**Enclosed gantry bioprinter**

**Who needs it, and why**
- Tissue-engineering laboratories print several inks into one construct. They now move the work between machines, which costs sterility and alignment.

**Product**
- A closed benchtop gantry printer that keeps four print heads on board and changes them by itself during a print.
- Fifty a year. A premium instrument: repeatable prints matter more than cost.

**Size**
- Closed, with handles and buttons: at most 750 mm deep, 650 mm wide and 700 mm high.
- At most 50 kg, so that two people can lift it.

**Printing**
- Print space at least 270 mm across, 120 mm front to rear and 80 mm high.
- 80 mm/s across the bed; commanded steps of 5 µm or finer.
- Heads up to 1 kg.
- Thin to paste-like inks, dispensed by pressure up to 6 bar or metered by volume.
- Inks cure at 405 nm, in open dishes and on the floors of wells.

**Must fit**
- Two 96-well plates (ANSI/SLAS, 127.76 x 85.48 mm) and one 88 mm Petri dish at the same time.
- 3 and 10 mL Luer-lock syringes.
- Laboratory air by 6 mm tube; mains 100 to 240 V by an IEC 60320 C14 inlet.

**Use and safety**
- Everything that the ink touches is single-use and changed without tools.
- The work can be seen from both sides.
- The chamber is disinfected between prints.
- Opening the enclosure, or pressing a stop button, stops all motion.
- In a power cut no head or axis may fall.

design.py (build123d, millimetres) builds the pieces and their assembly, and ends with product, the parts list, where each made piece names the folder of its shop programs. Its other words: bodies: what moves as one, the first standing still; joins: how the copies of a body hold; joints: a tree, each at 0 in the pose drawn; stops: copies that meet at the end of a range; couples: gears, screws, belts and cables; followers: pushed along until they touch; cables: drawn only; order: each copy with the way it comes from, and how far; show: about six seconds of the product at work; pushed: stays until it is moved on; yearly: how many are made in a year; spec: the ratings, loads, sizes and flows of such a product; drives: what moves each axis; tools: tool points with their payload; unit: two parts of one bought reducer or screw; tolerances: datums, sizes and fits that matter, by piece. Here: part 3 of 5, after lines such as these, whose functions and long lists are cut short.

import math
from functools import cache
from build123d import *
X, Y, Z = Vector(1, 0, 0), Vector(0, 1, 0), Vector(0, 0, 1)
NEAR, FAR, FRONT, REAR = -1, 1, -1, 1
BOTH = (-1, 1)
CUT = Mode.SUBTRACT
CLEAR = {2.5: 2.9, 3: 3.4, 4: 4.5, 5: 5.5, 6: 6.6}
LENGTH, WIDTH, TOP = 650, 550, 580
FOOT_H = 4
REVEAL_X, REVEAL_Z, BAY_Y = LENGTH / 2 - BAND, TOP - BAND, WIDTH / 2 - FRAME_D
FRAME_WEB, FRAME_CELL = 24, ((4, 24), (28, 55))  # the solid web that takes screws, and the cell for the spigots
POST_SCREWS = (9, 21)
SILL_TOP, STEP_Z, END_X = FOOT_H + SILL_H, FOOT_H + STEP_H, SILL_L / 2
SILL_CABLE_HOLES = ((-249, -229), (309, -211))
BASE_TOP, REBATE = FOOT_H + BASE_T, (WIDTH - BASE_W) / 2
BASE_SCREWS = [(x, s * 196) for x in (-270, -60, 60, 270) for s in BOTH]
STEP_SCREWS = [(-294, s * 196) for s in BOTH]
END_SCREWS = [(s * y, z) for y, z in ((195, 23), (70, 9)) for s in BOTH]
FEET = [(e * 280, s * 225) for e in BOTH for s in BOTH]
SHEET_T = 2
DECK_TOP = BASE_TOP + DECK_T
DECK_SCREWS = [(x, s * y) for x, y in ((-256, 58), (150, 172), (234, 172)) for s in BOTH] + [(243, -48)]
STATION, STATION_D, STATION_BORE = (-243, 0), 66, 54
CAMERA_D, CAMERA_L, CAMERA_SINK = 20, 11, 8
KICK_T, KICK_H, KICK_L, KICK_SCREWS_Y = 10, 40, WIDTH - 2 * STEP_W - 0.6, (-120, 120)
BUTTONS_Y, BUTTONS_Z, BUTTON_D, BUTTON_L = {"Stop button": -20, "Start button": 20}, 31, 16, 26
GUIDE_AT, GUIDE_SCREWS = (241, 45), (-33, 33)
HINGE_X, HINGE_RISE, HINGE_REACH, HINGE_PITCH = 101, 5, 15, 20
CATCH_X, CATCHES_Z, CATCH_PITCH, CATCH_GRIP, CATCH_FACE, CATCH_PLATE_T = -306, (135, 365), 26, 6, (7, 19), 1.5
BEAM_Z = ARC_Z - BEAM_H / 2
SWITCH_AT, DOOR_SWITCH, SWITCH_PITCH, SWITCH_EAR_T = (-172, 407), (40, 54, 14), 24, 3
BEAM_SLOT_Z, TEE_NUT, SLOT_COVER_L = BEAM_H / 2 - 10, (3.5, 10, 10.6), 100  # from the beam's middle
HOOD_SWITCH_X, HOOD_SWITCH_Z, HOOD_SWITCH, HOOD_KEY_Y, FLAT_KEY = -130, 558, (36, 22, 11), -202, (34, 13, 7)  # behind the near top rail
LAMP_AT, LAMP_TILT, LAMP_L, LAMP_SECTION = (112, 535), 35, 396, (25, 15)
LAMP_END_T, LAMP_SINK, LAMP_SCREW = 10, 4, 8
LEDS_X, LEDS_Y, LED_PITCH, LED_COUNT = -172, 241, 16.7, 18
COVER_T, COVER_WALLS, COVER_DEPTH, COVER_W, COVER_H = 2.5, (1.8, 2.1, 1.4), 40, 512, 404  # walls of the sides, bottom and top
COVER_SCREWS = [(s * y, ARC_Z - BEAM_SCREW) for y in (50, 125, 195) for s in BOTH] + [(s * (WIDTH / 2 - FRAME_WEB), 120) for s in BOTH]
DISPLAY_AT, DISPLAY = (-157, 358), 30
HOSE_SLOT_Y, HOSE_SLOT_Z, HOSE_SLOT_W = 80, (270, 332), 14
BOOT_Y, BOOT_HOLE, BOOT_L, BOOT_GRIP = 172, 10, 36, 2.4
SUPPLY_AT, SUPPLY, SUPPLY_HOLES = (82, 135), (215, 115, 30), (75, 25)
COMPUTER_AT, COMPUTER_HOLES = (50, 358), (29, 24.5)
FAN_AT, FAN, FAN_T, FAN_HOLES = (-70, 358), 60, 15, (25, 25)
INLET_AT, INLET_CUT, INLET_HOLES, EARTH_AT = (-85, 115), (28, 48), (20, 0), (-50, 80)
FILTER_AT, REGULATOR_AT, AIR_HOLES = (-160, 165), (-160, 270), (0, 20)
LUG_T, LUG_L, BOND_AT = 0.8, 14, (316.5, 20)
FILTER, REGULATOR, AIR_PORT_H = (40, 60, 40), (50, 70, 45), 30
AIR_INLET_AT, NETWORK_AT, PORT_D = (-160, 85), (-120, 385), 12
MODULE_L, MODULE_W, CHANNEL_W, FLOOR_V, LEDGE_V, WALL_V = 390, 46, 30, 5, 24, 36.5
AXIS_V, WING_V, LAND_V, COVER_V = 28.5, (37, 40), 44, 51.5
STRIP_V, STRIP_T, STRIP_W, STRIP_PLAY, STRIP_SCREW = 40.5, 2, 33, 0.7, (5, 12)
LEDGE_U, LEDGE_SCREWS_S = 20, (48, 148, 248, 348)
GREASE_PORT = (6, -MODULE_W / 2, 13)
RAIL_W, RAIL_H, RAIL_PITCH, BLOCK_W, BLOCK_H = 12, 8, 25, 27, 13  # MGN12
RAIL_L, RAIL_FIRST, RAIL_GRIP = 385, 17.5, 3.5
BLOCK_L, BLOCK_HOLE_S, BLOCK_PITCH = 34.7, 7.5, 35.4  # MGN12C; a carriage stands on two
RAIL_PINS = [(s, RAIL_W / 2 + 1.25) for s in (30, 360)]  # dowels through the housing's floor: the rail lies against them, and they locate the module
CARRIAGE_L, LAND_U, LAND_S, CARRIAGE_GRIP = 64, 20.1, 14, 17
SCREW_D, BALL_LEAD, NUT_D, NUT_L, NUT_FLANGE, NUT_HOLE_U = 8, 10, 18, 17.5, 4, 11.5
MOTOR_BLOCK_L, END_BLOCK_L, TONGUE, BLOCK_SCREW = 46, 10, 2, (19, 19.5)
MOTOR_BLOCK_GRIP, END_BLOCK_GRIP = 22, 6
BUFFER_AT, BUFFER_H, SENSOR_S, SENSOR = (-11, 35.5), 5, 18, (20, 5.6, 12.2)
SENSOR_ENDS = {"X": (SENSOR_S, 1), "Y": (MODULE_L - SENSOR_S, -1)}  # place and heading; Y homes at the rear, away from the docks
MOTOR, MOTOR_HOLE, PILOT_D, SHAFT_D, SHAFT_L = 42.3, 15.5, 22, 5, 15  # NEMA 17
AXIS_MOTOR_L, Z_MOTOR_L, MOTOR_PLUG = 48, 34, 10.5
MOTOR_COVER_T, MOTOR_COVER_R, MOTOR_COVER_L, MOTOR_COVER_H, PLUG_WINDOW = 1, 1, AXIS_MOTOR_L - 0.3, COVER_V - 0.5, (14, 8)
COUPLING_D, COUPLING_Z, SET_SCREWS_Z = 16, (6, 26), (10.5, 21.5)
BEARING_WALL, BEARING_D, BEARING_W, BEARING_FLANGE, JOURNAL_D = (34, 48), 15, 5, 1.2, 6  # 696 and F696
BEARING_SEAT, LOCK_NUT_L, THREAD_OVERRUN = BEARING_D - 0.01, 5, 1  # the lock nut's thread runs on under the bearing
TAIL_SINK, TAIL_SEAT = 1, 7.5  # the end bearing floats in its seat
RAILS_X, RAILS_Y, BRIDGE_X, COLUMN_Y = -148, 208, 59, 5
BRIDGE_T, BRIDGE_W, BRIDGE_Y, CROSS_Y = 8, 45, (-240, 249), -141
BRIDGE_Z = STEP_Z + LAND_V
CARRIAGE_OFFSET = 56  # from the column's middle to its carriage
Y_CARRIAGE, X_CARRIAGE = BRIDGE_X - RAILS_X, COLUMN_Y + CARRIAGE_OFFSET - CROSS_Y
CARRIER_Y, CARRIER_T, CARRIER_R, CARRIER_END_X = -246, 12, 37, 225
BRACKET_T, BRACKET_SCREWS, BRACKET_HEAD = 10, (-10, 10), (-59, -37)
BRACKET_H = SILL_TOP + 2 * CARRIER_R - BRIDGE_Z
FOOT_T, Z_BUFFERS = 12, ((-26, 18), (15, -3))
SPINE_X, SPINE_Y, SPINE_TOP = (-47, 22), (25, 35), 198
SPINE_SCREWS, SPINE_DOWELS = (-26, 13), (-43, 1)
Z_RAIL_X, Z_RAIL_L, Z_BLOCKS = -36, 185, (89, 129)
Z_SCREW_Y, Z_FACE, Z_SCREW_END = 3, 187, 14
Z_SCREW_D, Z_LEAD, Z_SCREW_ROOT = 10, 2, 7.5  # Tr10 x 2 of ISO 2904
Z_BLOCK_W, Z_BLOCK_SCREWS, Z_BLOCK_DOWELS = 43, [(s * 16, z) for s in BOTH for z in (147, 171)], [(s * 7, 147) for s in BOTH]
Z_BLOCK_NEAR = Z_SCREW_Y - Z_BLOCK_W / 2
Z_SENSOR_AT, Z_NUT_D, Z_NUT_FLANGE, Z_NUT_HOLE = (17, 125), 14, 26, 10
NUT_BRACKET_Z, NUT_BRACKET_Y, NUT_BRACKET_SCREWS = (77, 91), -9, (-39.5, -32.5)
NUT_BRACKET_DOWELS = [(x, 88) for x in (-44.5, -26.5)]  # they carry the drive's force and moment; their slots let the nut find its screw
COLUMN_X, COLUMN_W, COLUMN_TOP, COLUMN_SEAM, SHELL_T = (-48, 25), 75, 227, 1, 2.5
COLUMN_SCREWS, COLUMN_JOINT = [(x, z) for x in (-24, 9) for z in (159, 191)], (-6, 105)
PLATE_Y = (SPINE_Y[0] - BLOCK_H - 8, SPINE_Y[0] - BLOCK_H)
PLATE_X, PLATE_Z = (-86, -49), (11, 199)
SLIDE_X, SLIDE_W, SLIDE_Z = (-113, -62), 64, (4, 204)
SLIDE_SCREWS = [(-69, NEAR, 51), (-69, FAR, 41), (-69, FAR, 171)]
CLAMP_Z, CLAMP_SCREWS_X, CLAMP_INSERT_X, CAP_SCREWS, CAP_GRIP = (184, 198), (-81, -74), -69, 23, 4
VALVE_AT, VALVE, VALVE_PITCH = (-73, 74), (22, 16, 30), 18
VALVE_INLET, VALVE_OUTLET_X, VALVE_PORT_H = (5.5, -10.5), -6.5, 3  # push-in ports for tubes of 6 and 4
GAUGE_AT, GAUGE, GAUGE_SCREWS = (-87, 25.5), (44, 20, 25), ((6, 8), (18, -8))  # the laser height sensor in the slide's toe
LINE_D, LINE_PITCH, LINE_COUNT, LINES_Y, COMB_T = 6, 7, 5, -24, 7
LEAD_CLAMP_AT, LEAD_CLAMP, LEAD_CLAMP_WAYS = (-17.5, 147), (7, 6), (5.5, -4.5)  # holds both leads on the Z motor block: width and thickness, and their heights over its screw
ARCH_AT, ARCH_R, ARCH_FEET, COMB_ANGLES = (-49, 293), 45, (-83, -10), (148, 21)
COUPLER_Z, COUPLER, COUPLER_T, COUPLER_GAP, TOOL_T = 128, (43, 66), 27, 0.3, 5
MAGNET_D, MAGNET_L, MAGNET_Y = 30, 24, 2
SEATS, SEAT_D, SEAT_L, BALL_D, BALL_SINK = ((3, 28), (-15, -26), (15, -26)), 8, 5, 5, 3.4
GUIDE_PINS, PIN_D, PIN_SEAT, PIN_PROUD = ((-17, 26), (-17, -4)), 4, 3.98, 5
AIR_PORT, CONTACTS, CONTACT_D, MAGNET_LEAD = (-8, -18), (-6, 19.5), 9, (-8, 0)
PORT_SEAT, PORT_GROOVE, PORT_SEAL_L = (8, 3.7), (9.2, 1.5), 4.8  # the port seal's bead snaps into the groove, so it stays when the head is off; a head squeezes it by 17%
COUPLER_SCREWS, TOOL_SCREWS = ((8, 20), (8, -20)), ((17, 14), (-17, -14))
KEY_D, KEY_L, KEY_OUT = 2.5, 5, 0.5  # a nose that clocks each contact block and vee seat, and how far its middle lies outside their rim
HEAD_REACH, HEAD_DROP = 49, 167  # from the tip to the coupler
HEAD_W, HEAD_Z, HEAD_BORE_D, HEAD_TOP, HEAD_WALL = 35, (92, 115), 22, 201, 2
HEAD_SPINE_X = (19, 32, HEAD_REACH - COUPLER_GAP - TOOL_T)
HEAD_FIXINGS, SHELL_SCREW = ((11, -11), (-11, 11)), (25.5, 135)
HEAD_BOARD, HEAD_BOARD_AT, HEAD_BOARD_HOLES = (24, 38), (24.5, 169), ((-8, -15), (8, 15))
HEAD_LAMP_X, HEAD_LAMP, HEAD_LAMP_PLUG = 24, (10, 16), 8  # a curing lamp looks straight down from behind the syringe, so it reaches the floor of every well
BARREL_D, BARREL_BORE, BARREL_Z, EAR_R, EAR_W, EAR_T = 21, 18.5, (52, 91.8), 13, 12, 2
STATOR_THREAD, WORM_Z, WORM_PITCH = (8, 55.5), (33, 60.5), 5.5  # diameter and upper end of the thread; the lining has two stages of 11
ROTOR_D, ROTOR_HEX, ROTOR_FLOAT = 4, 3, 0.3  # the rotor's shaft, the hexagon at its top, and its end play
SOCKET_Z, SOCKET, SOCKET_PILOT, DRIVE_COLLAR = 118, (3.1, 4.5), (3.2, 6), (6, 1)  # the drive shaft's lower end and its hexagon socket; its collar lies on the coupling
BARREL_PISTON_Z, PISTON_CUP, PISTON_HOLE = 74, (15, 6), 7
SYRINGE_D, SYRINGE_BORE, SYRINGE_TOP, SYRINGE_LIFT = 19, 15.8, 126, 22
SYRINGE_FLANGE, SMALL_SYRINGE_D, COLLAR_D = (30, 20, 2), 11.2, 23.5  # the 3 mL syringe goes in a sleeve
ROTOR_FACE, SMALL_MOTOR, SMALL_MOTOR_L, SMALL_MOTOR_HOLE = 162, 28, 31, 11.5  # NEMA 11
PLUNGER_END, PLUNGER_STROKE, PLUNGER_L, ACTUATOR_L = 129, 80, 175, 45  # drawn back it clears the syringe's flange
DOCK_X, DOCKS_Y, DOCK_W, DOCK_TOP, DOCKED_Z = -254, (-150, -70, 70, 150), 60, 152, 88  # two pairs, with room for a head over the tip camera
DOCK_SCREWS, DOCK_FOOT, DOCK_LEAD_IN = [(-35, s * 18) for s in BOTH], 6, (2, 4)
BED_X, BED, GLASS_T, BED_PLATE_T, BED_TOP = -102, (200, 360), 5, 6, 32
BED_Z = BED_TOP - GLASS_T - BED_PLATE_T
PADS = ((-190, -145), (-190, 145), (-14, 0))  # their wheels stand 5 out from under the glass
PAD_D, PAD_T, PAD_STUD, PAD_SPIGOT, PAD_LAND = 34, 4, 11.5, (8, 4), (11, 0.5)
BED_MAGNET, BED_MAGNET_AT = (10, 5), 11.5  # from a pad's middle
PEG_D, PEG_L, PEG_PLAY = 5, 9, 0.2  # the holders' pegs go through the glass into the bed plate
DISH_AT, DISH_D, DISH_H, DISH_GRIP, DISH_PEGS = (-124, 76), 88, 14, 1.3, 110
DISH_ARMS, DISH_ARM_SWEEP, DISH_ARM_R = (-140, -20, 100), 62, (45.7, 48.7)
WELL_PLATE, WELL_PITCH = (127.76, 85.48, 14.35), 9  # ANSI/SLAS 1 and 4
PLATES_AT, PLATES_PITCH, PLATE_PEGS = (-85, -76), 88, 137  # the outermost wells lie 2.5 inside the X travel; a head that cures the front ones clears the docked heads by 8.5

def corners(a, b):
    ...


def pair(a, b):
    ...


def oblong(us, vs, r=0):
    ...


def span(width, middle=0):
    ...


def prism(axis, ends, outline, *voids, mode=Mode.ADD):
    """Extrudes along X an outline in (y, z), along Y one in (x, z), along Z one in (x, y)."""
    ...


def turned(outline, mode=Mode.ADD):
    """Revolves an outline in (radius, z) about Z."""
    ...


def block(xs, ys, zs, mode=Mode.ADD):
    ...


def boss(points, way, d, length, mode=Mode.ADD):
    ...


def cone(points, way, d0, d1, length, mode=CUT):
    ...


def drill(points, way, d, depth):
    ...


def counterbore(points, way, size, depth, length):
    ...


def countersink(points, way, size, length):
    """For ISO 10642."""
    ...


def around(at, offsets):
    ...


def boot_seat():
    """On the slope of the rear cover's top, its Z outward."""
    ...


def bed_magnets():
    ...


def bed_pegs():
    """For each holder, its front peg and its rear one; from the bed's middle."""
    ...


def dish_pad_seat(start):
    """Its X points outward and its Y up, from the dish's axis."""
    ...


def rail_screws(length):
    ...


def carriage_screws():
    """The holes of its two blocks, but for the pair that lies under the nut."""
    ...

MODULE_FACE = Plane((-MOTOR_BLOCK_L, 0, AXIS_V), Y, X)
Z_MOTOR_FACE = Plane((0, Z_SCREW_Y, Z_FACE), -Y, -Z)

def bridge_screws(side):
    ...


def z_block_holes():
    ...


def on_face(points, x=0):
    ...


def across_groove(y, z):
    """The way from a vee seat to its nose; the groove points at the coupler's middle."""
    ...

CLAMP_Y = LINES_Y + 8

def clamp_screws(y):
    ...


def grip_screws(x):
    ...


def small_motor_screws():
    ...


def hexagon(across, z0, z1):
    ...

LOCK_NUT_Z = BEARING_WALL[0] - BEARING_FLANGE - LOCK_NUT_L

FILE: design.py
def make_ball_nut():
    with BuildPart() as part:
        boss([(0, 0)], Z, NUT_D, NUT_L)
        prism(Z, (-NUT_FLANGE, 0), oblong(span(19), span(29), 3))
        drill([(0, 0, -NUT_FLANGE)], Z, SCREW_D + 0.06, NUT_L + NUT_FLANGE)
        drill(pair(0, NUT_HOLE_U), -Z, CLEAR[3], NUT_FLANGE)
    return part.part


def make_lead_nut():
    with BuildPart() as part:
        turned([(Z_SCREW_D / 2 + 0.03, -3.5), (Z_NUT_FLANGE / 2, -3.5), (Z_NUT_FLANGE / 2, 0), (Z_NUT_D / 2, 0), (Z_NUT_D / 2, 11.5), (Z_SCREW_D / 2 + 0.03, 11.5)])
        drill(pair(Z_NUT_HOLE, 0), -Z, CLEAR[3], 3.5)
    return part.part


def make_inner_ring(flange):
    with BuildPart() as part:
        turned(oblong((JOURNAL_D / 2, 4.45), (-flange, BEARING_W - flange)))
    return part.part


def make_outer_ring(flange):
    """696; with a flange below z = 0, F696."""
    r, top = BEARING_D / 2, BEARING_W - flange
    with BuildPart() as part:
        turned([(4.7, -flange), *([(r + 1, -flange), (r + 1, 0)] if flange else []), (r, 0), (r, top - 0.3), (r - 0.3, top), (4.7, top)])
    return part.part


def make_lock_nut():
    with BuildPart() as part:
        hexagon(10, 0, LOCK_NUT_L - 1)
        boss([(0, 0)], Z, 8.6, LOCK_NUT_L)
        drill([(0, 0)], Z, JOURNAL_D, LOCK_NUT_L)
    return part.part


def make_home_sensor():
    with BuildPart() as part:
        block(span(SENSOR[0]), span(SENSOR[1]), (0, 6))
        block((4, SENSOR[0] / 2), span(SENSOR[1]), (6, SENSOR[2]))
        drill([(0, 0)], Z, 3.2, 6)
    return part.part


def make_carrier_end():
    with BuildPart() as part:
        prism(Y, span(2 * CARRIER_T), oblong(span(20), (0, CARRIER_T), 3))
        drill([(-10, y, CARRIER_T / 2) for y in span(CARRIER_T)], X, 6, 20)
        counterbore([(0, 0, CARRIER_T)], -Z, 3, CARRIER_T - 2, CARRIER_T)
    return part.part


def make_hinge_leaf(stop=None, lug=0):
    """A hinge that lies on z = 0 and turns about Y; the fixed leaf has lugs that stop the other at an angle."""
    fixed = stop is not None
    s, t, r = 1 if fixed else -1, 4, HINGE_RISE - 0.3
    with BuildPart() as part:
        prism(Z, (0, t), oblong((s * (HINGE_RISE + 0.2), s * 24), span(40), 1))
        for y0, y1 in ((-20, -10), (10, 20)) if fixed else ((-9.9, 9.9),):
            boss([(0, y0, HINGE_RISE)], Y, 2 * r, y1 - y0)
            block((s * 1.5, s * 8), (y0 + 1, y1 - 1), (0.5, t))
            if fixed:
                with Locations(Pos(0, 0, HINGE_RISE) * Rot(0, stop - 90, 0)):
                    block((t - HINGE_RISE, 3), span(5.6, math.copysign(17.2, y0)), (0, lug))
        boss([(0, -10, HINGE_RISE)], Y, 4, 20, Mode.ADD if fixed else CUT)
        drill([(s * HINGE_REACH, y) for y in span(HINGE_PITCH)], Z, CLEAR[4], t)
    return part.part

def make_door_catch():
    """Its foot lies on the post, y = 0, and its poles reach round the door's seal."""
    with BuildPart() as part:
        block((-8, 7), (0, CATCH_GRIP), span(CATCH_PITCH + 10))
        prism(Z, span(16), [(-8, 0), (7, 0), (7, CATCH_FACE[1], 2), (CATCH_PLATE_T - END_X - CATCH_X, CATCH_FACE[1]), (CATCH_PLATE_T - END_X - CATCH_X, CATCH_FACE[0]), (-8, CATCH_FACE[0])])
        drill([(0, 0, z) for z in span(CATCH_PITCH)], Y, CLEAR[3], CATCH_GRIP)
    return part.part


def make_catch_plate():
    with BuildPart() as part:
        prism(X, (0, CATCH_PLATE_T), oblong(CATCH_FACE, span(20), 2))
    return part.part


def make_slot_cover():
    """Its cap lies on x = 0, and its two barbed legs snap into a tee slot."""
    half = [(0.8, 3.5), (0, 4), (0, 3), (-2, 3), (-2, 3.6), (-4.2, 2.7), (-4.2, 2.3), (0, 2.3)]
    with BuildPart() as part:
        prism(Y, span(SLOT_COVER_L), half + [(x, -z) for x, z in reversed(half)])
    return part.part


def make_door_switch():
    """Its back lies on the beam, z = 0, and its lower end is the sensing face."""
    ear = BEAM_Z + BEAM_SLOT_Z - SWITCH_AT[1]
    with BuildPart() as part:
        prism(Z, (0, DOOR_SWITCH[2]), oblong(span(DOOR_SWITCH[0]), span(DOOR_SWITCH[1]), 3))
        fillet(part.faces().sort_by(Axis.Z)[-1].edges(), 2)
        prism(Z, (0, SWITCH_EAR_T), oblong(span(36), (0, ear + 6), 3))
        drill([(u, ear) for u in span(SWITCH_PITCH)], Z, CLEAR[4], SWITCH_EAR_T)
        boss([(-DOOR_SWITCH[0] / 2, -9, DOOR_SWITCH[2] / 2)], -X, 3, 0.8)
    return part.part


def make_tee_nut():
    with BuildPart() as part:
        block((-TEE_NUT[0], 0), span(TEE_NUT[1]), span(TEE_NUT[2]))
        drill([(0, 0, 0)], -X, 4, TEE_NUT[0])
    return part.part


def make_hood_switch():
    """Its back lies on the top rail, y = 0."""
    length, reach, height = HOOD_SWITCH
    with BuildPart() as part:
        prism(Z, span(height), oblong(span(length), (0, reach), 1))
        counterbore([(x, reach, 0) for x in span(SWITCH_PITCH)], -Y, 3, reach - 6, reach)
    return part.part


def make_flat_key():
    """The coded magnet of a safety switch; its back is z = 0, and its face looks along -Z."""
    with BuildPart() as part:
        prism(Z, (-FLAT_KEY[2], 0), oblong(span(FLAT_KEY[0]), span(FLAT_KEY[1]), 2))
        drill(pair(SWITCH_PITCH / 2, 0), -Z, 3, 6)
    return part.part


def make_button(cap, height):
    """For a hole of 16; its collar lies on z = 0, outside."""
    with BuildPart() as part:
        turned([(0, -height), (cap / 2, -height, 2.5), (cap / 2, 5 - height), (6.5, 5 - height), (6.5, -2), (10, -2), (10, 0),
                (BUTTON_D / 2, 0), (BUTTON_D / 2, 12), (7, 12), (7, BUTTON_L), (0, BUTTON_L)])
    return part.part


def make_lamp():
    with BuildPart() as part:
        prism(Y, span(LAMP_L), oblong(span(LAMP_SECTION[0]), span(LAMP_SECTION[1]), 3))
        for s in BOTH:
            drill([(LAMP_SCREW, s * LAMP_L / 2, 0)], Y * -s, 3, 8)
    return part.part


def make_led_strip():
    with BuildPart() as part:
        block((-8, LED_PITCH * (LED_COUNT - 1) + 8), span(10), (-0.8, 0))
        with Locations(*[(k * LED_PITCH, 0, -1.6) for k in range(LED_COUNT)]):
            Box(5, 5, 1.6)
    return part.part


def make_eye(d=CAMERA_D, length=CAMERA_L):
    """A round camera or spot lamp that looks along +Z."""
    with BuildPart() as part:
        turned([(0, 0), (d / 2, 0), (d / 2, length), (0.3 * d, length), (0.2 * d, length - 1.5), (0, length - 1)])
    return part.part


def make_wave_spring():
    """At its fitted length: it takes the play out of a pad's thread, and keeps its setting by friction."""
    with BuildPart() as part:
        turned(oblong((3.5, 5), (0, BED_Z - PAD_T - BASE_TOP)))
    return part.part


def make_bed_magnet():
    with BuildPart() as part:
        boss([(0, 0)], Z, *BED_MAGNET)
        chamfer(part.edges().filter_by(GeomType.CIRCLE), 0.15)
    return part.part


def make_bed_glass():
    with BuildPart() as part:
        prism(Z, (0, GLASS_T), oblong(span(BED[0]), span(BED[1]), 3))
        drill([peg for holder in bed_pegs() for peg in holder], Z, PEG_D + 2, GLASS_T)
    return part.part


def make_petri_dish():
    r = DISH_D / 2
    with BuildPart() as part:
        turned([(0, 0), (r, 0), (r, DISH_H), (r - 1, DISH_H), (r - 1, 0.8), (0, 0.8)])
    return part.part


def make_well_plate():
    with BuildPart() as part:
        prism(Z, (0, 2.5), oblong(span(WELL_PLATE[0]), span(WELL_PLATE[1]), 3))
        prism(Z, (2.5, WELL_PLATE[2]), oblong(span(WELL_PLATE[0] - 4), span(WELL_PLATE[1] - 4), 2))
        with BuildSketch(Plane.XY.offset(WELL_PLATE[2])):
            with GridLocations(WELL_PITCH, WELL_PITCH, 12, 8):
                Circle(3.4)
        extrude(amount=-11, mode=CUT)
        with BuildSketch(Plane.XY.offset(WELL_PLATE[2])):  # each well has a raised rim
            RectangleRounded(WELL_PLATE[0] - 6, WELL_PLATE[1] - 6, 1)
            with GridLocations(WELL_PITCH, WELL_PITCH, 12, 8):
                Circle(4, mode=CUT)
        extrude(amount=-0.6, mode=CUT)
    return part.part


def cased(size, holes, thread, depth=6):
    """A closed unit that stands on z = 0, with its fixing holes underneath."""
    prism(Z, (0, size[2]), oblong(span(size[0]), span(size[1]), 2))
    drill(holes, Z, thread, depth)


def make_power_supply():
    with BuildPart() as part:
        cased(SUPPLY, corners(*SUPPLY_HOLES), 4)
        block((-SUPPLY[0] / 2, 14 - SUPPLY[0] / 2), span(90), (18, SUPPLY[2]), CUT)  # the covered terminals
        drill([(40, 0, SUPPLY[2])], -Z, 58, 1.5)
    return part.part


def make_computer():
    with BuildPart() as part:
        prism(Z, (0, 1.6), oblong((-32.5, 52.5), span(56), 3))
        drill(corners(*COMPUTER_HOLES), Z, 2.7, 1.6)
        block((-22, 22), span(40), (1.6, 16))
        block((34, 54), span(52), (1.6, 17))
    return part.part


def make_fan():
    with BuildPart() as part:
        cased((FAN, FAN, FAN_T), corners(*FAN_HOLES), 4.3, FAN_T)
        turned(oblong((13, FAN / 2 - 1.5), (0, FAN_T)), CUT)
        with PolarLocations(0, 7):
            with Locations(Pos(20.5, 0, FAN_T / 2) * Rot(40, 0, 0)):
                Box(17, 10, 1)
    return part.part


def make_mains_inlet():
    """IEC 60320 C14; its flange lies on z = 0, outside."""
    with BuildPart() as part:
        prism(Z, (-2.5, 0), oblong(span(50), span(INLET_CUT[1] + 8), 5))
        prism(Z, (0, 44), oblong(span(INLET_CUT[0] - 0.6), span(INLET_CUT[1] - 0.6), 1.5))
        prism(Z, (-2.5, 14), [(-12, -2), (-12, -13), (-7, -18), (7, -18), (12, -13), (12, -2)], mode=CUT)
        block(span(20), (8, 20), (-2.5, -1.5), CUT)
        countersink([(*p, -2.5) for p in pair(*INLET_HOLES)], Z, 3, 2.5)
    return part.part


def make_air_unit(size):
    with BuildPart() as part:
        cased(size, pair(*AIR_HOLES), 3)
        for s in BOTH:
            boss([(0, s * size[1] / 2, AIR_PORT_H)], Y * s, 10, 8)
    return part.part


def make_lock_washer():
    with BuildPart() as part:
        turned(oblong((2.15, 4), (0, LUG_T)))
    return part.part


def make_earth_lug():
    with BuildPart() as part:
        boss([(0, 0)], Z, 8, LUG_T)
        block((0, 8), span(3.4), (0, LUG_T))
        boss([(7, 0, 2)], X, 4.2, LUG_L - 7)
        drill([(0, 0)], Z, 4.3, LUG_T)
    return part.part


def make_grommet():
    """Snaps into a 9 mm hole in a wall of 5; its collar lies on z = 0."""
    with BuildPart() as part:
        turned([(3, -6.5), (4.4, -6.5), (4.9, -5), (4.5, -5), (4.5, 0), (5.5, 0), (5.5, 1), (3, 1)])
    return part.part


def make_cable_boot():
    """Its collar lies on z = 0, and its barb snaps in behind the wall."""
    r = BOOT_HOLE / 2
    with BuildPart() as part:
        turned([(2, -BOOT_GRIP - 2), (r - 0.3, -BOOT_GRIP - 2), (r + 0.5, -BOOT_GRIP), (r, -BOOT_GRIP), (r, 0), (r + 2, 0), (r + 2, 2), (r, 3), (2.8, BOOT_L), (2, BOOT_L)])
    return part.part


def make_panel_port():
    """A bulkhead fitting with an M12 body; its collar lies on z = 0, outside."""
    with BuildPart() as part:
        hexagon(16, -3, 0)
        boss([(0, 0)], Z, PORT_D, 14)
        drill([(0, 0, -3)], Z, 6, 10)
    return part.part


def make_port_nut(d, across):
    with BuildPart() as part:
        hexagon(across, 0, 3)
        drill([(0, 0)], Z, d, 3)
    return part.part


def make_display():
    with BuildPart() as part:
        prism(Z, (0, 4), oblong(span(DISPLAY + 7), span(DISPLAY + 7), 2))
        prism(Z, (-24, 0), oblong(span(DISPLAY + 0.6), span(DISPLAY + 0.6), 3.5))
        block(span(26), (-4, 13), (3, 4), CUT)
        with Locations(*[(u, -10, 4) for u in (-9, 0, 9)]):
            Box(6, 4, 1.4)
        for s in BOTH:
            prism(Y, span(10), [(s * 15, -COVER_T), (s * 16.2, -COVER_T), (s * 15, -10)])
    return part.part


def make_valve():
    with BuildPart() as part:
        block(span(VALVE[0]), (-VALVE[1], 0), span(VALVE[2]))
        counterbore([(0, -VALVE[1], z) for z in span(VALVE_PITCH)], Y, 3, VALVE[1] - 13, VALVE[1])
        boss([(*VALVE_INLET, VALVE[2] / 2)], Z, 10, VALVE_PORT_H)
        boss([(VALVE_OUTLET_X, AIR_PORT[0] - PLATE_Y[0], VALVE[2] / 2)], Z, 7, VALVE_PORT_H)
    return part.part


def make_height_sensor():
    """It looks down through the window in its underside."""
    with BuildPart() as part:
        block(span(GAUGE[0]), (-GAUGE[1], 0), span(GAUGE[2]))
        block(span(GAUGE[0] - 10), span(12, -GAUGE[1] / 2), span(1, -GAUGE[2] / 2), CUT)
        drill([(x, 0, z) for x, z in GAUGE_SCREWS], -Y, CLEAR[3], GAUGE[1])
    return part.part


def make_fitting(elbow=False):
    """A push-in fitting, M5; its shoulder is z = 0."""
    with BuildPart() as part:
        boss([(0, 0)], -Z, 5, 3.5)
        hexagon(7, 0, 3)
        boss([(0, 0, 3)], Z, 7, 7)
        if elbow:
            boss([(0, 0, 6.5)], X, 6.6, 10)
            drill([(0, 0, 6.5)], X, 2, 10)
        drill([(0, 0, -3.5)], Z, 2, 10.5 if elbow else 13.5)
    return part.part


def make_port_seal():
    """A rubber bush that stands on z = 0 with its bead, and seals on the tool plate with its nose; drawn free."""
    r, bead, top = PORT_SEAT[0] / 2, PORT_GROOVE[1], PORT_SEAL_L
    with BuildPart() as part:
        turned([(2.1, 0), (r - 0.2, 0), (r + 0.5, bead - 0.6), (r + 0.5, bead), (r, bead), (r, top - 2), (3.5, top), (2.9, top), (2.1, top - 2)])
    return part.part


def make_magnet():
    with BuildPart() as part:
        boss([(0, 0)], Z, MAGNET_D, MAGNET_L)
        turned(oblong((7.5, 12.5), (0, 0.5)), CUT)
        drill([(0, 0, MAGNET_L)], -Z, 4, 8)
    return part.part


def nose(d):
    boss([(d / 2 + KEY_OUT, 0)], -Z, KEY_D - 0.1, KEY_L - 0.5)


def make_vee_seat():
    depth = BALL_D / 2 * math.sqrt(2) - COUPLER_GAP - (BALL_SINK - BALL_D / 2)
    with BuildPart() as part:
        boss([(0, 0)], -Z, SEAT_D, SEAT_L)
        nose(SEAT_D)
        prism(Y, span(SEAT_D + 2), [(-depth, 0), (0, -depth), (depth, 0)], mode=CUT)
    return part.part


def make_contacts(length, pins):
    with BuildPart() as part:
        boss([(0, 0)], -Z, CONTACT_D, length)
        nose(CONTACT_D)
        if pins:
            with PolarLocations(3.2, 10):
                Cylinder(0.5, 2 * COUPLER_GAP)
    return part.part


LUER = [(1, 23.5), (2, 23.5), (2.225, 31), (4.1, 31), (4.1, 25), (5.3, 25), (5.3, 33)]  # male Luer lock, ISO 80369-7


def make_tip():
    with BuildPart() as part:
        turned([(0.2, 0), (0.45, 0), (2.75, 20), (2.9, 29), (3.9, 29), (3.9, 30.5), (2.21, 30.5), (1.9, 20), (0.2, 1)])
        ribs(4, (2.3, 3.3), 1, (18, 29))
    return part.part


def make_needle():
    """Its length makes up for the syringe's lift: every head's tip is at the same height."""
    top = 30.5 + SYRINGE_LIFT
    with BuildPart() as part:
        turned([(0.2, 0), (0.35, 0), (0.35, 38), (2, 38), (3.3, 41), (3.3, top - 1.5), (3.9, top - 1.5), (3.9, top), (2.21, top), (1.9, top - 10.5), (0.2, 40)])
    return part.part


def ribs(count, radii, width, ends):
    """Lengthwise, round Z."""
    with BuildSketch(Plane.XY.offset(ends[0])) as star:
        with PolarLocations(sum(radii) / 2, count):
            Rectangle(radii[1] - radii[0], width)
    extrude(star.sketch, ends[1] - ends[0])


def make_stator():
    # Its two-start rubber lining is drawn as a plain bore
    d, top = STATOR_THREAD
    with BuildPart() as part:
        turned([*LUER[:-1], (LUER[-1][0], BARREL_Z[0]), (d / 2, BARREL_Z[0]), (d / 2, top), (2.5, top), (2.5, 32), (1, 31)])
        ribs(8, (5, 5.6), 0.8, (LUER[-1][1], BARREL_Z[0]))
        block(span(6), span(1), (WORM_Z[0] - 1.5, WORM_Z[0]))  # the rotor stands on this bridge against the feed pressure
    return part.part


def make_barrel():
    (z0, z1), (d, top), r, bore = BARREL_Z, STATOR_THREAD, BARREL_D / 2, BARREL_BORE / 2
    with BuildPart() as part:
        boss([(0, 0, z1)], -Z, 2 * EAR_R, EAR_T)
        block(span(2 * EAR_R), span(EAR_W), (z0, z1), Mode.INTERSECT)
        turned([(0, z0), (6, z0), (r, z0 + 3, 2), (r, z1), (0, z1)])
        turned([(0, z0), (d / 2, z0), (d / 2, top), (bore, top + 1.5), (bore, z1), (0, z1)], CUT)
    return part.part


def make_rotor():
    """Along the drive's Z: a hexagon, a shaft, and a worm of one start. It is part of the cartridge, and is thrown away with it."""
    # The worm circles 0.5 off the axis, and the plastic shaft bends that far under 0.3 N; it is drawn straight
    end, start = (ROTOR_FACE - z for z in WORM_Z)
    shoulder = ROTOR_FACE - SOCKET_Z + ROTOR_FLOAT
    with BuildPart() as part:
        boss([(0, 0, shoulder)], Z, ROTOR_D, start - shoulder)
        hexagon(ROTOR_HEX, shoulder - SOCKET[1], shoulder)
        cone([(0, 0, shoulder - SOCKET[1])], -Z, ROTOR_HEX, 0.6, 1.2, Mode.ADD)
        with BuildSketch(Plane.XY.offset(start)) as lobe:
            with Locations((0.5, 0)):
                Circle(1.8)
        add(Solid.extrude_linear_with_rotation(lobe.sketch.face(), (0, 0, start), (0, 0, end - start), 360 * (end - start) / WORM_PITCH))
    return part.part


def make_piston(d, pierced=False):
    """Its top is z = 0; a cartridge's piston is a cup, and stands clear of the rotor's shaft."""
    r = d / 2
    with BuildPart() as part:
        turned([(0, -13), (4, -13), (r, -9), (r, -7), (r - 0.5, -5), (r, -2), (r, 0), (0, 0)])
        if pierced:
            drill([(0, 0)], -Z, *PISTON_CUP)
            drill([(0, 0)], -Z, PISTON_HOLE, 13)
    return part.part


def make_shaft_wiper():
    """Sits in the piston's cup. Its soft cone follows the rotor's shaft round; air above and ink below press on it alike."""
    rim, floor, lip = PISTON_CUP[0] / 2 + 0.05, -PISTON_CUP[1], ROTOR_D / 2 - 0.05
    with BuildPart() as part:
        turned([(6.3, floor), (rim, floor), (rim, floor + 3.5), (3.9, floor + 3.5), (lip, floor - 0.5), (lip + 0.5, floor - 0.5), (4.2, floor + 3), (6.3, floor + 3)])
    return part.part


def make_syringe():
    """10 mL."""
    r, bore = SYRINGE_D / 2, SYRINGE_BORE / 2
    with BuildPart() as part:
        turned([*LUER, (r, 38, 2), (r, SYRINGE_TOP), (bore, SYRINGE_TOP), (bore, 39), (1, 33)])
        with BuildSketch(Plane.XY.offset(SYRINGE_TOP)):
            SlotOverall(*SYRINGE_FLANGE[:2], rotation=90)
            Circle(bore, mode=CUT)
        extrude(amount=-SYRINGE_FLANGE[2])
    return part.part


def make_adapter():
    """Twists on to the syringe's flange, z = 0, and brings the air."""
    with BuildPart() as part:
        turned([(1, -7), (SYRINGE_BORE / 2, -7), (SYRINGE_BORE / 2, 0), (13, 0), (13, 7, 2), (5, 12), (3.5, 12), (3.5, 20), (1, 20)])
        block(span(12), span(36), (0, 4))
        for s in BOTH:
            prism(X, span(12), [(s * 18, 1), (s * 18, -4), (s * 12, -4), (s * 12, -2), (s * 15.3, -2), (s * 15.3, 1)])
        drill([(0, 0)], Z, 2, 5)
    return part.part


def make_thumb_screw():
    with BuildPart() as part:
        turned([(0, -9), (1.5, -9), (1.5, 0), (5, 0), (5, 6, 1), (0, 6)])
        with PolarLocations(5.3, 12):
            Cylinder(0.8, 14, mode=CUT)
    return part.part


def make_lip_seal():
    with BuildPart() as part:
        turned([(SHAFT_D / 2, 0), (3.2, 0), (3.4, 3), (4.2, 3), (4.2, 0), (5.1, 0), (5.1, 4), (SHAFT_D / 2 + 0.4, 4)])
    return part.part


def make_actuator():
    with BuildPart() as part:
        cased((SMALL_MOTOR, SMALL_MOTOR, ACTUATOR_L), small_motor_screws(), 2.7, ACTUATOR_L)
        boss([(0, 0)], -Z, PILOT_D, 2)
        prism(Z, (-12, ACTUATOR_L), oblong(span(5.06), span(5.06), 1), mode=CUT)
        block((7, 13), span(10), (ACTUATOR_L, ACTUATOR_L + 5))
    return part.part


def make_plunger():
    """Its flat end only pushes, and fits the bore of a 3 mL syringe too."""
    with BuildPart() as part:
        prism(Z, (0, PLUNGER_L), oblong(span(5), span(5), 1))
        boss([(0, 0)], Z, 9, 3)
    return part.part


# ======== Where every copy goes, in the order in which it is fitted
PLACES, BODIES, JOINS, HARDWARE = {}, {"frame": []}, [], {}
TRADE_NAMES = {"ISO4762": "Cap screw", "ISO7380": "Button screw", "ISO10642": "Countersunk screw", "ISO4026": "Set screw", "ISO4032": "Nut",
               "ISO10511": "Locking nut", "ISO7089": "Washer", "ISO2338": "Dowel", "INSERT": "Insert", "STANDOFF": "Standoff", "STUD": "Stud", "FOOT": "Rubber foot", "BALL": "Ball", "ORING": "O-ring"}
LOCKED = ("ISO4762", "ISO4026")  # these have a locking patch; none of them touches acrylic or ABS
HERE = Location()


def facing(point, way, x=None):
    """A place whose +Z points along way."""
    return Location(Plane(origin=point, x_dir=x, z_dir=way))


def out_of(points, way):
    """The places of screws or inserts that go in along way."""
    return [facing(p, -way) for p in points]


class Bench:
    """A run of assembly steps. Places and ways are given in its frame."""

    def __init__(self, name="", body="frame", frame=HERE):
        self.name, self.body, self.frame, self.steps = name, body, frame, []

    def way(self, way, within=HERE):
        return [round(c, 6) for c in Plane(self.frame * within).from_local_coords(way) - (self.frame * within).position]

    def place(self, piece, place=HERE, body=None, on=None, join="press"):
        if piece.split()[0] in TRADE_NAMES:
            kind, size = piece.split()
            name = f"{TRADE_NAMES[kind]} {size}" + ", thread lock" * (kind in LOCKED)
            HARDWARE[name], piece = piece, name
        PLACES.setdefault(piece, []).append(self.frame * place)
        copy = f"{piece}-{len(PLACES[piece])}"
        BODIES.setdefault(body or self.body, []).append(copy)
        if on:
            JOINS.append([copy, on, join])
        return copy

    def step(self, copies, way, travel=700, **how):
        straight = {"from": way, "travel": travel} if self.steps and "path" not in how else {}
        self.steps.append({"put": copies, **straight, **how})
        return copies[0]

    def put(self, piece, place=HERE, way=Z, travel=700, body=None, on=None, join="press", **how):
        return self.step([self.place(piece, place, body, on, join)], self.way(way), travel, **how)

    def several(self, piece, places, way=Z, travel=700, **where):
        """Copies that all come along one way, given in the first one's frame."""
        copies = [self.place(piece, place, **where) for place in places]
        self.step(copies, self.way(way, places[0]), travel)
        return copies

    def screws(self, size, points, way, travel=700, within=HERE, **where):
        return self.several(size, [within * place for place in out_of(points, way)], Z, travel, **where)

    def inserts(self, host, points, way, within=HERE, size="M3x5.7"):
        self.screws(f"INSERT {size}", points, way, 60, within, on=host)

    def unit(self, fixed, moving, way=Z, travel=700, within=HERE):
        """The two parts of a bought unit go in together."""
        copies = [self.place(*fixed), self.place(*moving)]
        self.step(copies, self.way(way, within), travel)
        return copies

    def bring(self, other, way=Z, travel=700, **how):
        self.steps.append({"group": other.name, "steps": other.steps})
        self.step([f"@{other.name}"], self.way(way), travel, **how)


def at_z(points, z):
    return [(*p[:2], z) for p in points]


def frame_corner(end, side):
    return f"{'Near' if side == NEAR else 'Far'} {'front' if end == FRONT else 'rear'} post"


def sided(side, name):
    return f"{'Near' if side == NEAR else 'Far'} {name}"


def fit_base(bench):
    base = bench.put("Base plate", Pos(0, 0, FOOT_H))
    for side in BOTH:
        sill = bench.put(sided(side, "sill"), Pos(0, side * WIDTH / 2, FOOT_H))
        bench.several("FOOT 30x4", [Pos(x, y, FOOT_H) for x, y in FEET if y * side > 0], -Z, on=sill, join="glue")
    bench.several("Grommet", [Pos(*hole, STEP_Z) for hole in SILL_CABLE_HOLES], on="Near sill-1", join="snap")
    bench.put("Kick bar", Pos(REVEAL_X + KICK_T / 2, 0, BASE_TOP))
    bench.screws("ISO7380 M4x20", at_z(BASE_SCREWS + [(REVEAL_X + KICK_T / 2, y) for y in KICK_SCREWS_Y], FOOT_H), Z)
    bench.screws("ISO10642 M4x25", at_z(STEP_SCREWS, STEP_Z), -Z)
    bench.put("Lock washer", Pos(*BOND_AT, BASE_TOP))
    bench.put("Earth lug", Pos(*BOND_AT, BASE_TOP + LUG_T) * Rot(0, 0, 90))
    bench.screws("ISO7380 M4x10", [(*BOND_AT, BASE_TOP + 2 * LUG_T)], -Z)
    bench.put("Tip camera", Pos(*STATION, BASE_TOP - CAMERA_SINK), on=base, join="glue")
    bench.put("Deck", Pos(0, 0, BASE_TOP))
    bench.screws("ISO7380 M4x12", at_z(DECK_SCREWS, DECK_TOP), -Z)
    bench.put("Station dish", Pos(*STATION, BASE_TOP), on=base, join="glue")
    bench.put("Cable guide", Pos(*GUIDE_AT, DECK_TOP))
    bench.screws("ISO7380 M4x16", [(GUIDE_AT[0], GUIDE_AT[1] + v, DECK_TOP + 5) for v in GUIDE_SCREWS], -Z)
    for y in DOCKS_Y:
        bench.put("Dock", Pos(DOCK_X, y, DECK_TOP))
    bench.screws("ISO7380 M4x20", [(DOCK_X + u, y + v, DECK_TOP + DOCK_FOOT) for y in DOCKS_Y for u, v in DOCK_SCREWS], -Z)
    apron = Bench("apron", frame=facing((-END_X - SHEET_T, 0, FOOT_H), X, Y))
    apron.put("Apron")
    for piece, y in BUTTONS_Y.items():
        apron.put(piece, Pos(y, BUTTONS_Z - FOOT_H), -Z)
        apron.put("Button nut", Pos(y, BUTTONS_Z - FOOT_H, SHEET_T))
    bench.bring(apron, -X)
    bench.screws("ISO7380 M4x10", on_face(END_SCREWS, -END_X - SHEET_T), X)


def fit_posts(bench, end):
    for side in BOTH:
        place = Pos(end * LENGTH / 2, side * WIDTH / 2, SILL_TOP)
        if (end, side) == (FRONT, NEAR):
            latching = Bench("latch post")
            latching.put(frame_corner(end, side), place)
            latching.several("Door catch", [Pos(CATCH_X, -BAY_Y, z) for z in CATCHES_Z], Y)
            latching.screws("ISO7380 M3x10", [(CATCH_X, CATCH_GRIP - BAY_Y, z + s) for z in CATCHES_Z for s in span(CATCH_PITCH)], -Y)
            bench.bring(latching)
        else:
            bench.put(frame_corner(end, side), place)
    bench.screws("ISO4762 M4x16", [(end * (LENGTH / 2 - a), side * (WIDTH / 2 - FRAME_WEB), SILL_TOP - 5) for side in BOTH for a in POST_SCREWS], Z)


COVER = facing((REVEAL_X, 0, SILL_TOP), -X, -Y)


def fit_rear_cover(bench):
    cover = Bench("rear cover", frame=COVER)
    shell = cover.put("Rear cover")
    cover.put("Cable boot", boot_seat().location, boot_seat().z_dir, on=shell, join="snap")
    cover.put("Pressure display", Pos(-DISPLAY_AT[0], DISPLAY_AT[1] - SILL_TOP, COVER_DEPTH), on=shell, join="snap")
    grip = Bench("line grip", frame=cover.frame * Pos(-HOSE_SLOT_Y, sum(HOSE_SLOT_Z) / 2 - SILL_TOP, COVER_DEPTH - COVER_T))
    grip.inserts(grip.put("Line grip", on=shell, join="glue"), grip_screws(0), -X)
    grip.put("Grip cap", way=X)
    grip.screws("ISO4762 M3x10", grip_screws(CAP_GRIP), -X)
    cover.bring(grip, -Z)
    bench.bring(cover)
    bench.screws("ISO7380 M4x10", on_face(COVER_SCREWS[-2:], REVEAL_X - COVER_T), X)
    for side in BOTH:
        bench.put(sided(side, "bay seal"), facing((REVEAL_X, 0, 0), X, Y), X, on=shell, join="glue")


def fit_bed(bench):
    pads = []
    for pad in PADS:
        bench.put("Wave spring", Pos(*pad, BASE_TOP))
        pads.append(bench.put("Levelling pad", Pos(*pad, BED_Z)))
    plate = Bench("bed plate")
    bed = plate.put("Bed plate", Pos(BED_X, 0, BED_Z))
    # The magnets are bedded in their glue on a 0.1 shim, so that the bed lies on the lands; they are drawn touching
    magnets = plate.several("Bed magnet", [Pos(*p, BED_Z - PAD_LAND[1]) for p in bed_magnets()], on=bed, join="glue")
    bench.bring(plate)
    for magnet, pad in zip(magnets, pads):
        JOINS.extend([[bed, pad, "rests"], [magnet, pad, "magnet"]])
    glass = bench.put("Bed glass", Pos(BED_X, 0, BED_TOP - GLASS_T), on=bed, join="glue")
    wells = [("Well plate", (PLATES_AT[0], PLATES_AT[1] + y)) for y in span(PLATES_PITCH)]
    holder = Bench("dish holder", frame=Pos(*DISH_AT, BED_TOP))
    ring = holder.put("Dish holder", on=glass, join="rests")
    holder.several("Dish pad", [dish_pad_seat(start).location for start in DISH_ARMS], Y, 20, on=ring, join="glue")
    bench.bring(holder)
    for piece, place in [("Plate frame", PLATES_AT), ("Petri dish", DISH_AT), *wells]:
        bench.put(piece, Pos(*place, BED_TOP), on=glass, join="rests")


def fit_bearings(bench, face, holder, shaft, rotor):
    def bearing(place):
        bench.unit(("Fixed bearing outer ring", place, None, holder), ("Fixed bearing inner ring", place, rotor, shaft), -Z, within=place)
    bearing(face * Pos(0, 0, BEARING_WALL[0]))
    bench.put("Bearing spacer", face * Pos(0, 0, BEARING_WALL[0] + BEARING_W - BEARING_FLANGE), face.z_axis.direction, body=rotor)
    bearing(face * facing((0, 0, BEARING_WALL[1]), -Z))


def fit_set_screws(bench, face, rotor, zs):
    bench.screws("ISO4026 M3x5", [(SHAFT_D / 2 + 4.5, 0, z) for z in zs], -X, within=face, body=rotor)


def fit_motor(bench, face, motor, rotor):
    """Coupling and motor; the set screws bear on the flats of both shafts."""
    back = face.z_axis.direction * -1
    bench.put("Coupling", face, back, body=rotor)
    bench.unit((motor, face), (f"{motor} shaft", face, rotor), back)
    fit_set_screws(bench, face, rotor, SET_SCREWS_Z)


def home_sensor(axis):
    s, heading = SENSOR_ENDS[axis]
    return facing((s, LEDGE_U, LEDGE_V), Z, X * heading)


def fit_module(name, frame, body, rider, s, axis=None):
    """A linear module with its carriage at s; without an axis to drive it is a plain guide."""
    rotor = axis and f"{axis} rotor"
    module, face, start = Bench(name, body, frame), MODULE_FACE.location, (MODULE_L - RAIL_L) / 2
    housing = module.put("Axis housing")
    module.several("ISO2338 2.5x14", [Pos(*pin, FLOOR_V + 2.5 - 14) for pin in RAIL_PINS], on=housing)
    module.screws("ISO4026 M3x5", [GREASE_PORT], Y)
    module.put("Axis rail", Pos(start, 0, FLOOR_V))
    module.screws("ISO4762 M3x8", [(start + hole, 0, FLOOR_V + RAIL_GRIP) for hole in rail_screws(RAIL_L)], -Z)
    for at in span(BLOCK_PITCH, s):
        module.put("Axis rail block", Pos(at, 0, FLOOR_V), X, body=rider)
    seat, ends = Pos(s, 0, FLOOR_V + BLOCK_H), [Pos(MODULE_L, 0, 0)]
    if rotor:
        nut = facing((s - CARRIAGE_L / 2, 0, AXIS_V), X, -Z)
        screw = Bench(f"{name} screw", rider, frame)
        carriage = screw.put("Carriage", seat)
        _, shaft = screw.unit(("Ball nut", nut), ("Ball screw", face, rotor), -X)
        screw.screws("ISO4762 M3x10", at_z(pair(0, NUT_HOLE_U), -NUT_FLANGE), Z, within=nut)
        drive = Bench(f"{name} drive", body, frame)
        holder = drive.put("Motor block")
        drive.put(f"FOOT 6x{BUFFER_H}", facing((TONGUE, *BUFFER_AT), -X), X, on=holder, join="glue")
        fit_bearings(drive, face, holder, shaft, rotor)
        drive.bring(screw, X)
        drive.put("Lock nut", face * Pos(0, 0, LOCK_NUT_Z), -X, body=rotor)
        module.bring(drive)
        module.screws("ISO4762 M3x30", on_face([(k * BLOCK_SCREW[0], BLOCK_SCREW[1]) for k in BOTH], -MOTOR_BLOCK_GRIP), X)
    else:
        carriage = module.put("Carriage", seat, body=rider)
        ends.append(Rot(0, 0, 180))
    module.screws("ISO4762 M3x20", at_z(carriage_screws(), CARRIAGE_GRIP), -Z, within=seat, body=rider)
    for k, end in enumerate(ends, 1):
        stop = Bench(f"{name} end {k}", body, frame * end)
        holder = stop.put("End block")
        stop.put(f"FOOT 6x{BUFFER_H}", facing((-TONGUE, *BUFFER_AT), X), -X, on=holder, join="glue")
        if rotor:
            bearing = facing((TAIL_SINK - TONGUE, 0, AXIS_V), X)
            stop.unit(("End bearing outer ring", bearing), ("End bearing inner ring", bearing, rotor, shaft), -X)
        module.bring(stop, end.x_axis.direction)
        module.screws("ISO4762 M3x12", on_face([(k * BLOCK_SCREW[0], BLOCK_SCREW[1]) for k in BOTH], END_BLOCK_GRIP), -X, within=end)
    if rotor:
        fit_motor(module, face, "Axis motor", rotor)
        module.put("Motor cover", Pos(-MOTOR_BLOCK_L - AXIS_MOTOR_L, 0, COVER_V - MOTOR_COVER_T), -X)
        module.screws("ISO4762 M3x55", at_z(corners(MOTOR_HOLE, MOTOR_HOLE), -AXIS_MOTOR_L - MOTOR_COVER_T), Z, within=face)
        module.put("Home sensor", home_sensor(axis))
        module.screws("ISO4762 M3x12", [(0, 0, 6)], -Z, within=home_sensor(axis))
    module.put("Cover strip", Pos(MODULE_L / 2, 0, STRIP_V))
    module.screws("ISO7380 M3x8", at_z(around((MODULE_L / 2, 0), corners(MODULE_L / 2 + STRIP_SCREW[0], STRIP_SCREW[1])), STRIP_V + STRIP_T), -Z)
    if name != "far module":
        module.several("ISO2338 2.5x14", [Pos(s, k * LAND_U, WING_V[0] + 0.5) for k in BOTH], body=rider, on=carriage)
    return module


def bolt_down(bench, module):
    bench.screws("ISO4762 M3x30", [(s, k * LEDGE_U, LEDGE_V) for s in LEDGE_SCREWS_S for k in BOTH], -Z, within=module.frame, body=module.body)

def fit_carrier_end(bench, x, z, body):
    bench.put("Carrier end", Pos(x, CARRIER_Y, z), body=body)
    bench.screws("ISO4762 M3x8", [(x, CARRIER_Y, z + 2)], -Z, body=body)


NEAR_MODULE = Pos(RAILS_X, -RAILS_Y, STEP_Z)
CROSS = Pos(BRIDGE_X, CROSS_Y, BRIDGE_Z + BRIDGE_T) * Rot(0, 0, 90)
COLUMN = Pos(BRIDGE_X, COLUMN_Y, BRIDGE_Z + BRIDGE_T + LAND_V)
MOVING_END_X = BRIDGE_X + BRACKET_HEAD[0] + 10


def fit_bridge(bench):
    """The near module is the datum. The far one is screwed down last, while the bridge is run from end to end."""
    near = fit_module("near module", NEAR_MODULE, "frame", "bridge", Y_CARRIAGE, "Y")
    far = fit_module("far module", Pos(RAILS_X, RAILS_Y, STEP_Z), "frame", "bridge", Y_CARRIAGE)
    bench.bring(near)
    bolt_down(bench, near)
    bench.bring(far)
    bridge, end = Bench("bridge plate", "bridge", Pos(BRIDGE_X, 0, BRIDGE_Z)), BRIDGE_Y[0]
    bridge.put("Bridge plate")
    bracket = bridge.put("Carrier bracket", Pos(0, end, 0), -Y)
    bridge.screws("ISO4762 M3x12", [(x, end - BRACKET_T + 3, BRIDGE_T / 2) for x in BRACKET_SCREWS], Y)
    bridge.inserts(bracket, [(MOVING_END_X - BRIDGE_X, CARRIER_Y, BRACKET_H)], -Z)
    bench.bring(bridge)
    bench.screws("ISO4762 M3x10", at_z(bridge_screws(NEAR) + bridge_screws(FAR), BRIDGE_T - 4), -Z, within=bridge.frame, body="bridge")
    bolt_down(bench, far)
    cross = fit_module("cross module", CROSS, "bridge", "column", X_CARRIAGE, "X")
    bench.bring(cross)
    bolt_down(bench, cross)
    fit_carrier_end(bench, CARRIER_END_X, SILL_TOP, "frame")
    fit_carrier_end(bench, MOVING_END_X, BRIDGE_Z + BRACKET_H, "bridge")


def fit_coupler():
    coupler = Bench("coupler", "slide", COLUMN * Pos(SLIDE_X[0], 0, COUPLER_Z))
    body = coupler.put("Coupler block")
    coupler.put("Holding magnet", facing((-COUPLER_GAP, MAGNET_Y, 0), X), -X)
    coupler.screws("ISO10642 M4x10", [(COUPLER_T, MAGNET_Y, 0)], -X)
    # Vees and balls are bedded in their glue with a 0.02 shim on the magnet, so that a head seats on the balls; it is drawn touching
    coupler.several("Vee seat", [facing((0, *seat), -X, across_groove(*seat)) for seat in SEATS], on=body, join="glue")
    coupler.several("ISO2338 4x16", [facing(p, X) for p in on_face(GUIDE_PINS, -PIN_PROUD)], -Z, on=body)
    coupler.put("Spring contacts", facing((0, *CONTACTS), -X, -Y), -X, on=body, join="glue")
    coupler.put("Port seal", facing((PORT_SEAT[1], *AIR_PORT), -X), -X, on=body, join="snap")
    coupler.put("Elbow fitting", facing((COUPLER_T, *AIR_PORT), X, -Z), X)
    return coupler


def fit_slide():
    slide, (y0, y1), clamp_z = Bench("slide", "slide", COLUMN), PLATE_Y, sum(CLAMP_Z) / 2
    slide.put("Slide plate")
    slide.bring(fit_coupler(), -X)
    slide.screws("ISO4762 M4x16", on_face(around((0, COUPLER_Z), COUPLER_SCREWS), PLATE_X[0] - 8), X)
    slide.put("Valve", Pos(VALVE_AT[0], y0, VALVE_AT[1]), -Y)
    slide.screws("ISO4762 M3x20", [(VALVE_AT[0], y0 - 13, z) for z in span(VALVE_PITCH, VALVE_AT[1])], Y)
    slide.put("Height sensor", Pos(GAUGE_AT[0], y0, GAUGE_AT[1]), -Y)
    slide.screws("ISO4762 M3x25", [(x, y0 - GAUGE[1], z) for x, z in around(GAUGE_AT, GAUGE_SCREWS)], Y)
    clamp = Bench("line clamp", "slide", COLUMN)
    body = clamp.put("Line clamp")
    clamp.inserts(body, [(x, y0, clamp_z) for x in CLAMP_SCREWS_X], -Y)
    clamp.inserts(body, clamp_screws(CLAMP_Y), Y)
    clamp.inserts(clamp.put("Clamp cap", way=-Y), [(CLAMP_INSERT_X, SHELL_T - SLIDE_W / 2, clamp_z)], Y)
    clamp.screws("ISO4762 M3x10", clamp_screws(CLAMP_Y - CAP_GRIP), Y)
    slide.bring(clamp, -Y)
    slide.screws("ISO4762 M3x16", [(x, y1, clamp_z) for x in CLAMP_SCREWS_X], -Y)
    return slide


def fit_z_drive():
    face, nut = Z_MOTOR_FACE.location, Pos(0, Z_SCREW_Y, NUT_BRACKET_Z[0])
    screw = Bench("Z screw", "slide", COLUMN)
    bracket = screw.put("Nut bracket")
    screw.several("ISO2338 2.5x14", [facing((x, PLATE_Y[0] - 6.5, z), Y) for x, z in NUT_BRACKET_DOWELS], on=bracket)
    _, shaft = screw.unit(("Lead nut", nut), ("Lead screw", face, "Z rotor"), -Z)
    screw.screws("ISO4762 M3x10", at_z(pair(Z_NUT_HOLE, 0), -3.5), Z, within=nut)
    drive = Bench("Z drive", "column", COLUMN)
    holder = drive.put("Z motor block")
    drive.several("ISO2338 2.5x14", [facing((x, SPINE_Y[0] - 6.5, z), Y) for x, z in Z_BLOCK_DOWELS], on=holder)
    drive.put("FOOT 6x3", Pos(*Z_BUFFERS[1], Z_FACE - BEARING_WALL[1]), -Z, on=holder, join="glue")
    fit_bearings(drive, face, holder, shaft, "Z rotor")
    drive.bring(screw, -Z)
    drive.put("Lock nut", face * Pos(0, 0, LOCK_NUT_Z), body="Z rotor")
    fit_motor(drive, face, "Z motor", "Z rotor")
    drive.screws("ISO4762 M3x40", at_z(corners(MOTOR_HOLE, MOTOR_HOLE), -Z_MOTOR_L), Z, within=face)
    clamp = Pos(LEAD_CLAMP_AT[0], Z_BLOCK_NEAR, LEAD_CLAMP_AT[1])
    drive.put("Lead clamp", clamp, -Y)
    drive.screws("ISO4762 M3x12", [(0, -LEAD_CLAMP[1], 0)], Y, within=clamp)
    return drive


def fit_column(bench):
    column, (y0, y1) = Bench("column", "column", COLUMN), SPINE_Y
    middle = (y0 + y1) / 2
    spine = column.put("Spine")
    column.put("Z rail", facing((Z_RAIL_X, y0, FOOT_T), -Y, Z), -Y)
    column.screws("ISO4762 M3x10", [(Z_RAIL_X, y0 - RAIL_GRIP, FOOT_T + z) for z in rail_screws(Z_RAIL_L)], Y)
    column.several("ISO2338 2.5x14", [Pos(x, middle, FOOT_T - 7.5) for x in SPINE_DOWELS], -Z, on=spine)
    foot = column.put("Column foot", way=-Z)
    column.screws("ISO4762 M5x16", [(x, middle, 6) for x in SPINE_SCREWS], Z)
    column.put("FOOT 6x3", facing((*Z_BUFFERS[0], FOOT_T), -Z), -Y, on=foot, join="glue")
    for z in Z_BLOCKS:
        column.put("Z rail block", facing((Z_RAIL_X, y0, z), -Y, Z), body="slide")
    column.put("Home sensor", facing((Z_SENSOR_AT[0], y0, Z_SENSOR_AT[1]), -Y, Z), -Y)
    column.screws("ISO4762 M3x12", [(Z_SENSOR_AT[0], y0 - 6, Z_SENSOR_AT[1])], Y)
    column.bring(fit_slide(), -Y)
    column.screws("ISO4762 M3x8", [(x, PLATE_Y[0] + 3, z) for x, z in z_block_holes()], Y, body="slide")
    column.bring(fit_z_drive(), -Y)
    column.screws("ISO4762 M4x12", [(x, y1 - 5, z) for x, z in Z_BLOCK_SCREWS], -Y)
    column.screws("ISO4762 M3x20", [(x, NUT_BRACKET_Y, sum(NUT_BRACKET_Z) / 2) for x in NUT_BRACKET_SCREWS], Y, body="slide")
    bench.bring(column)
    on_column = {"within": COLUMN, "body": "column"}
    bench.screws("ISO4762 M3x10", [(u, CARRIAGE_OFFSET + s, 4) for u, s in corners(LAND_U, LAND_S)], -Z, **on_column)
    back = Bench("column back", "column", COLUMN)
    back.inserts(back.put("Column back"), [(COLUMN_JOINT[0], SHELL_T - COLUMN_W / 2, COLUMN_JOINT[1])], Y)
    bench.put("Column cover", COLUMN, body="column")
    bench.bring(back, X, 120)
    bench.screws("ISO7380 M3x10", [(x, COLUMN_W / 2, z) for x, z in COLUMN_SCREWS], -Y, **on_column)
    bench.screws("ISO4762 M3x8", [(COLUMN_JOINT[0], -COLUMN_W / 2, COLUMN_JOINT[1])], Y, **on_column)
    bench.put("Slide cover", COLUMN, -X, 120, body="slide")
    for x, side, z in SLIDE_SCREWS:
        bench.screws("ISO4762 M3x8", [(x, PLATE_Y[side == FAR] + side * SHELL_T, z)], Y * -side, within=COLUMN, body="slide")
    bench.screws("ISO7380 M3x8", [(CLAMP_INSERT_X, -SLIDE_W / 2, sum(CLAMP_Z) / 2)], Y, within=COLUMN, body="slide")


def on_arch(angle):
    """A comb's place on the arch of lines; its Z runs from the column toward the slide."""
    outward = X.rotate(Axis.Y, -angle)
    return COLUMN * facing(Vector(ARCH_AT[0], LINES_Y, ARCH_AT[1]) + outward * ARCH_R, outward.cross(Y), outward)


CLIPS = (("frame", facing((242, -50, 274), (0, -1, -0.5), (-0.25, 0.5, -1))), ("frame", facing((178, -162, 184), (-1, 0.3, -0.3), (0.3, 0, -1))),
         ("column", facing((82, -77, 200), (-0.5, 0.5, 0.7), (0.2, 0.9, -0.5))))


def fit_clips(bench):
    for body, angle in zip(("slide", "column"), COMB_ANGLES):
        bench.put("Arch comb", on_arch(angle), body=body)
    for body, place in CLIPS:
        bench.put("Loop clip", place, body=body)


def fit_head(name, body, frame, air=True):
    """What all heads share: body, curing lamp, board and tool plate."""
    head, back = Bench(name, body, frame), HEAD_SPINE_X[2]
    shell = head.put("Head body" if air else "Plunger body")
    board = facing((HEAD_BOARD_AT[0], 0, HEAD_BOARD_AT[1]), X, Y)
    if air:
        head.inserts(shell, at_z(HEAD_FIXINGS, HEAD_Z[1]), -Z)
    head.inserts(shell, on_face(around((0, HEAD_DROP), TOOL_SCREWS), back), -X)
    head.inserts(shell, HEAD_BOARD_HOLES, -Z, board, "M2.5x4")
    head.put("Head curing lamp", facing((HEAD_LAMP_X, 0, HEAD_Z[0] + HEAD_LAMP[1]), -Z), -Z, on=shell, join="glue")
    head.put("Head board", board, X)
    head.screws("ISO4762 M2.5x6", at_z(HEAD_BOARD_HOLES, 1.6), -Z, within=board)
    tool = Bench(f"{name} plate", body, frame * Pos(back + TOOL_T, 0, HEAD_DROP))
    plate = tool.put("Tool plate")
    tool.several("BALL 5", [facing(p, X) for p in on_face(SEATS, BALL_D / 2 - BALL_SINK)], on=plate, join="glue")
    tool.put("Contact pads", facing((0, *CONTACTS), X, -Y), X, on=plate, join="glue")
    if air:
        tool.put("Elbow fitting", facing((-TOOL_T, *AIR_PORT), -X, -Z), -X)
    head.bring(tool, X)
    head.screws("ISO10642 M3x10", on_face(TOOL_SCREWS), -X, within=Pos(back + TOOL_T, 0, HEAD_DROP))
    return head, shell, plate
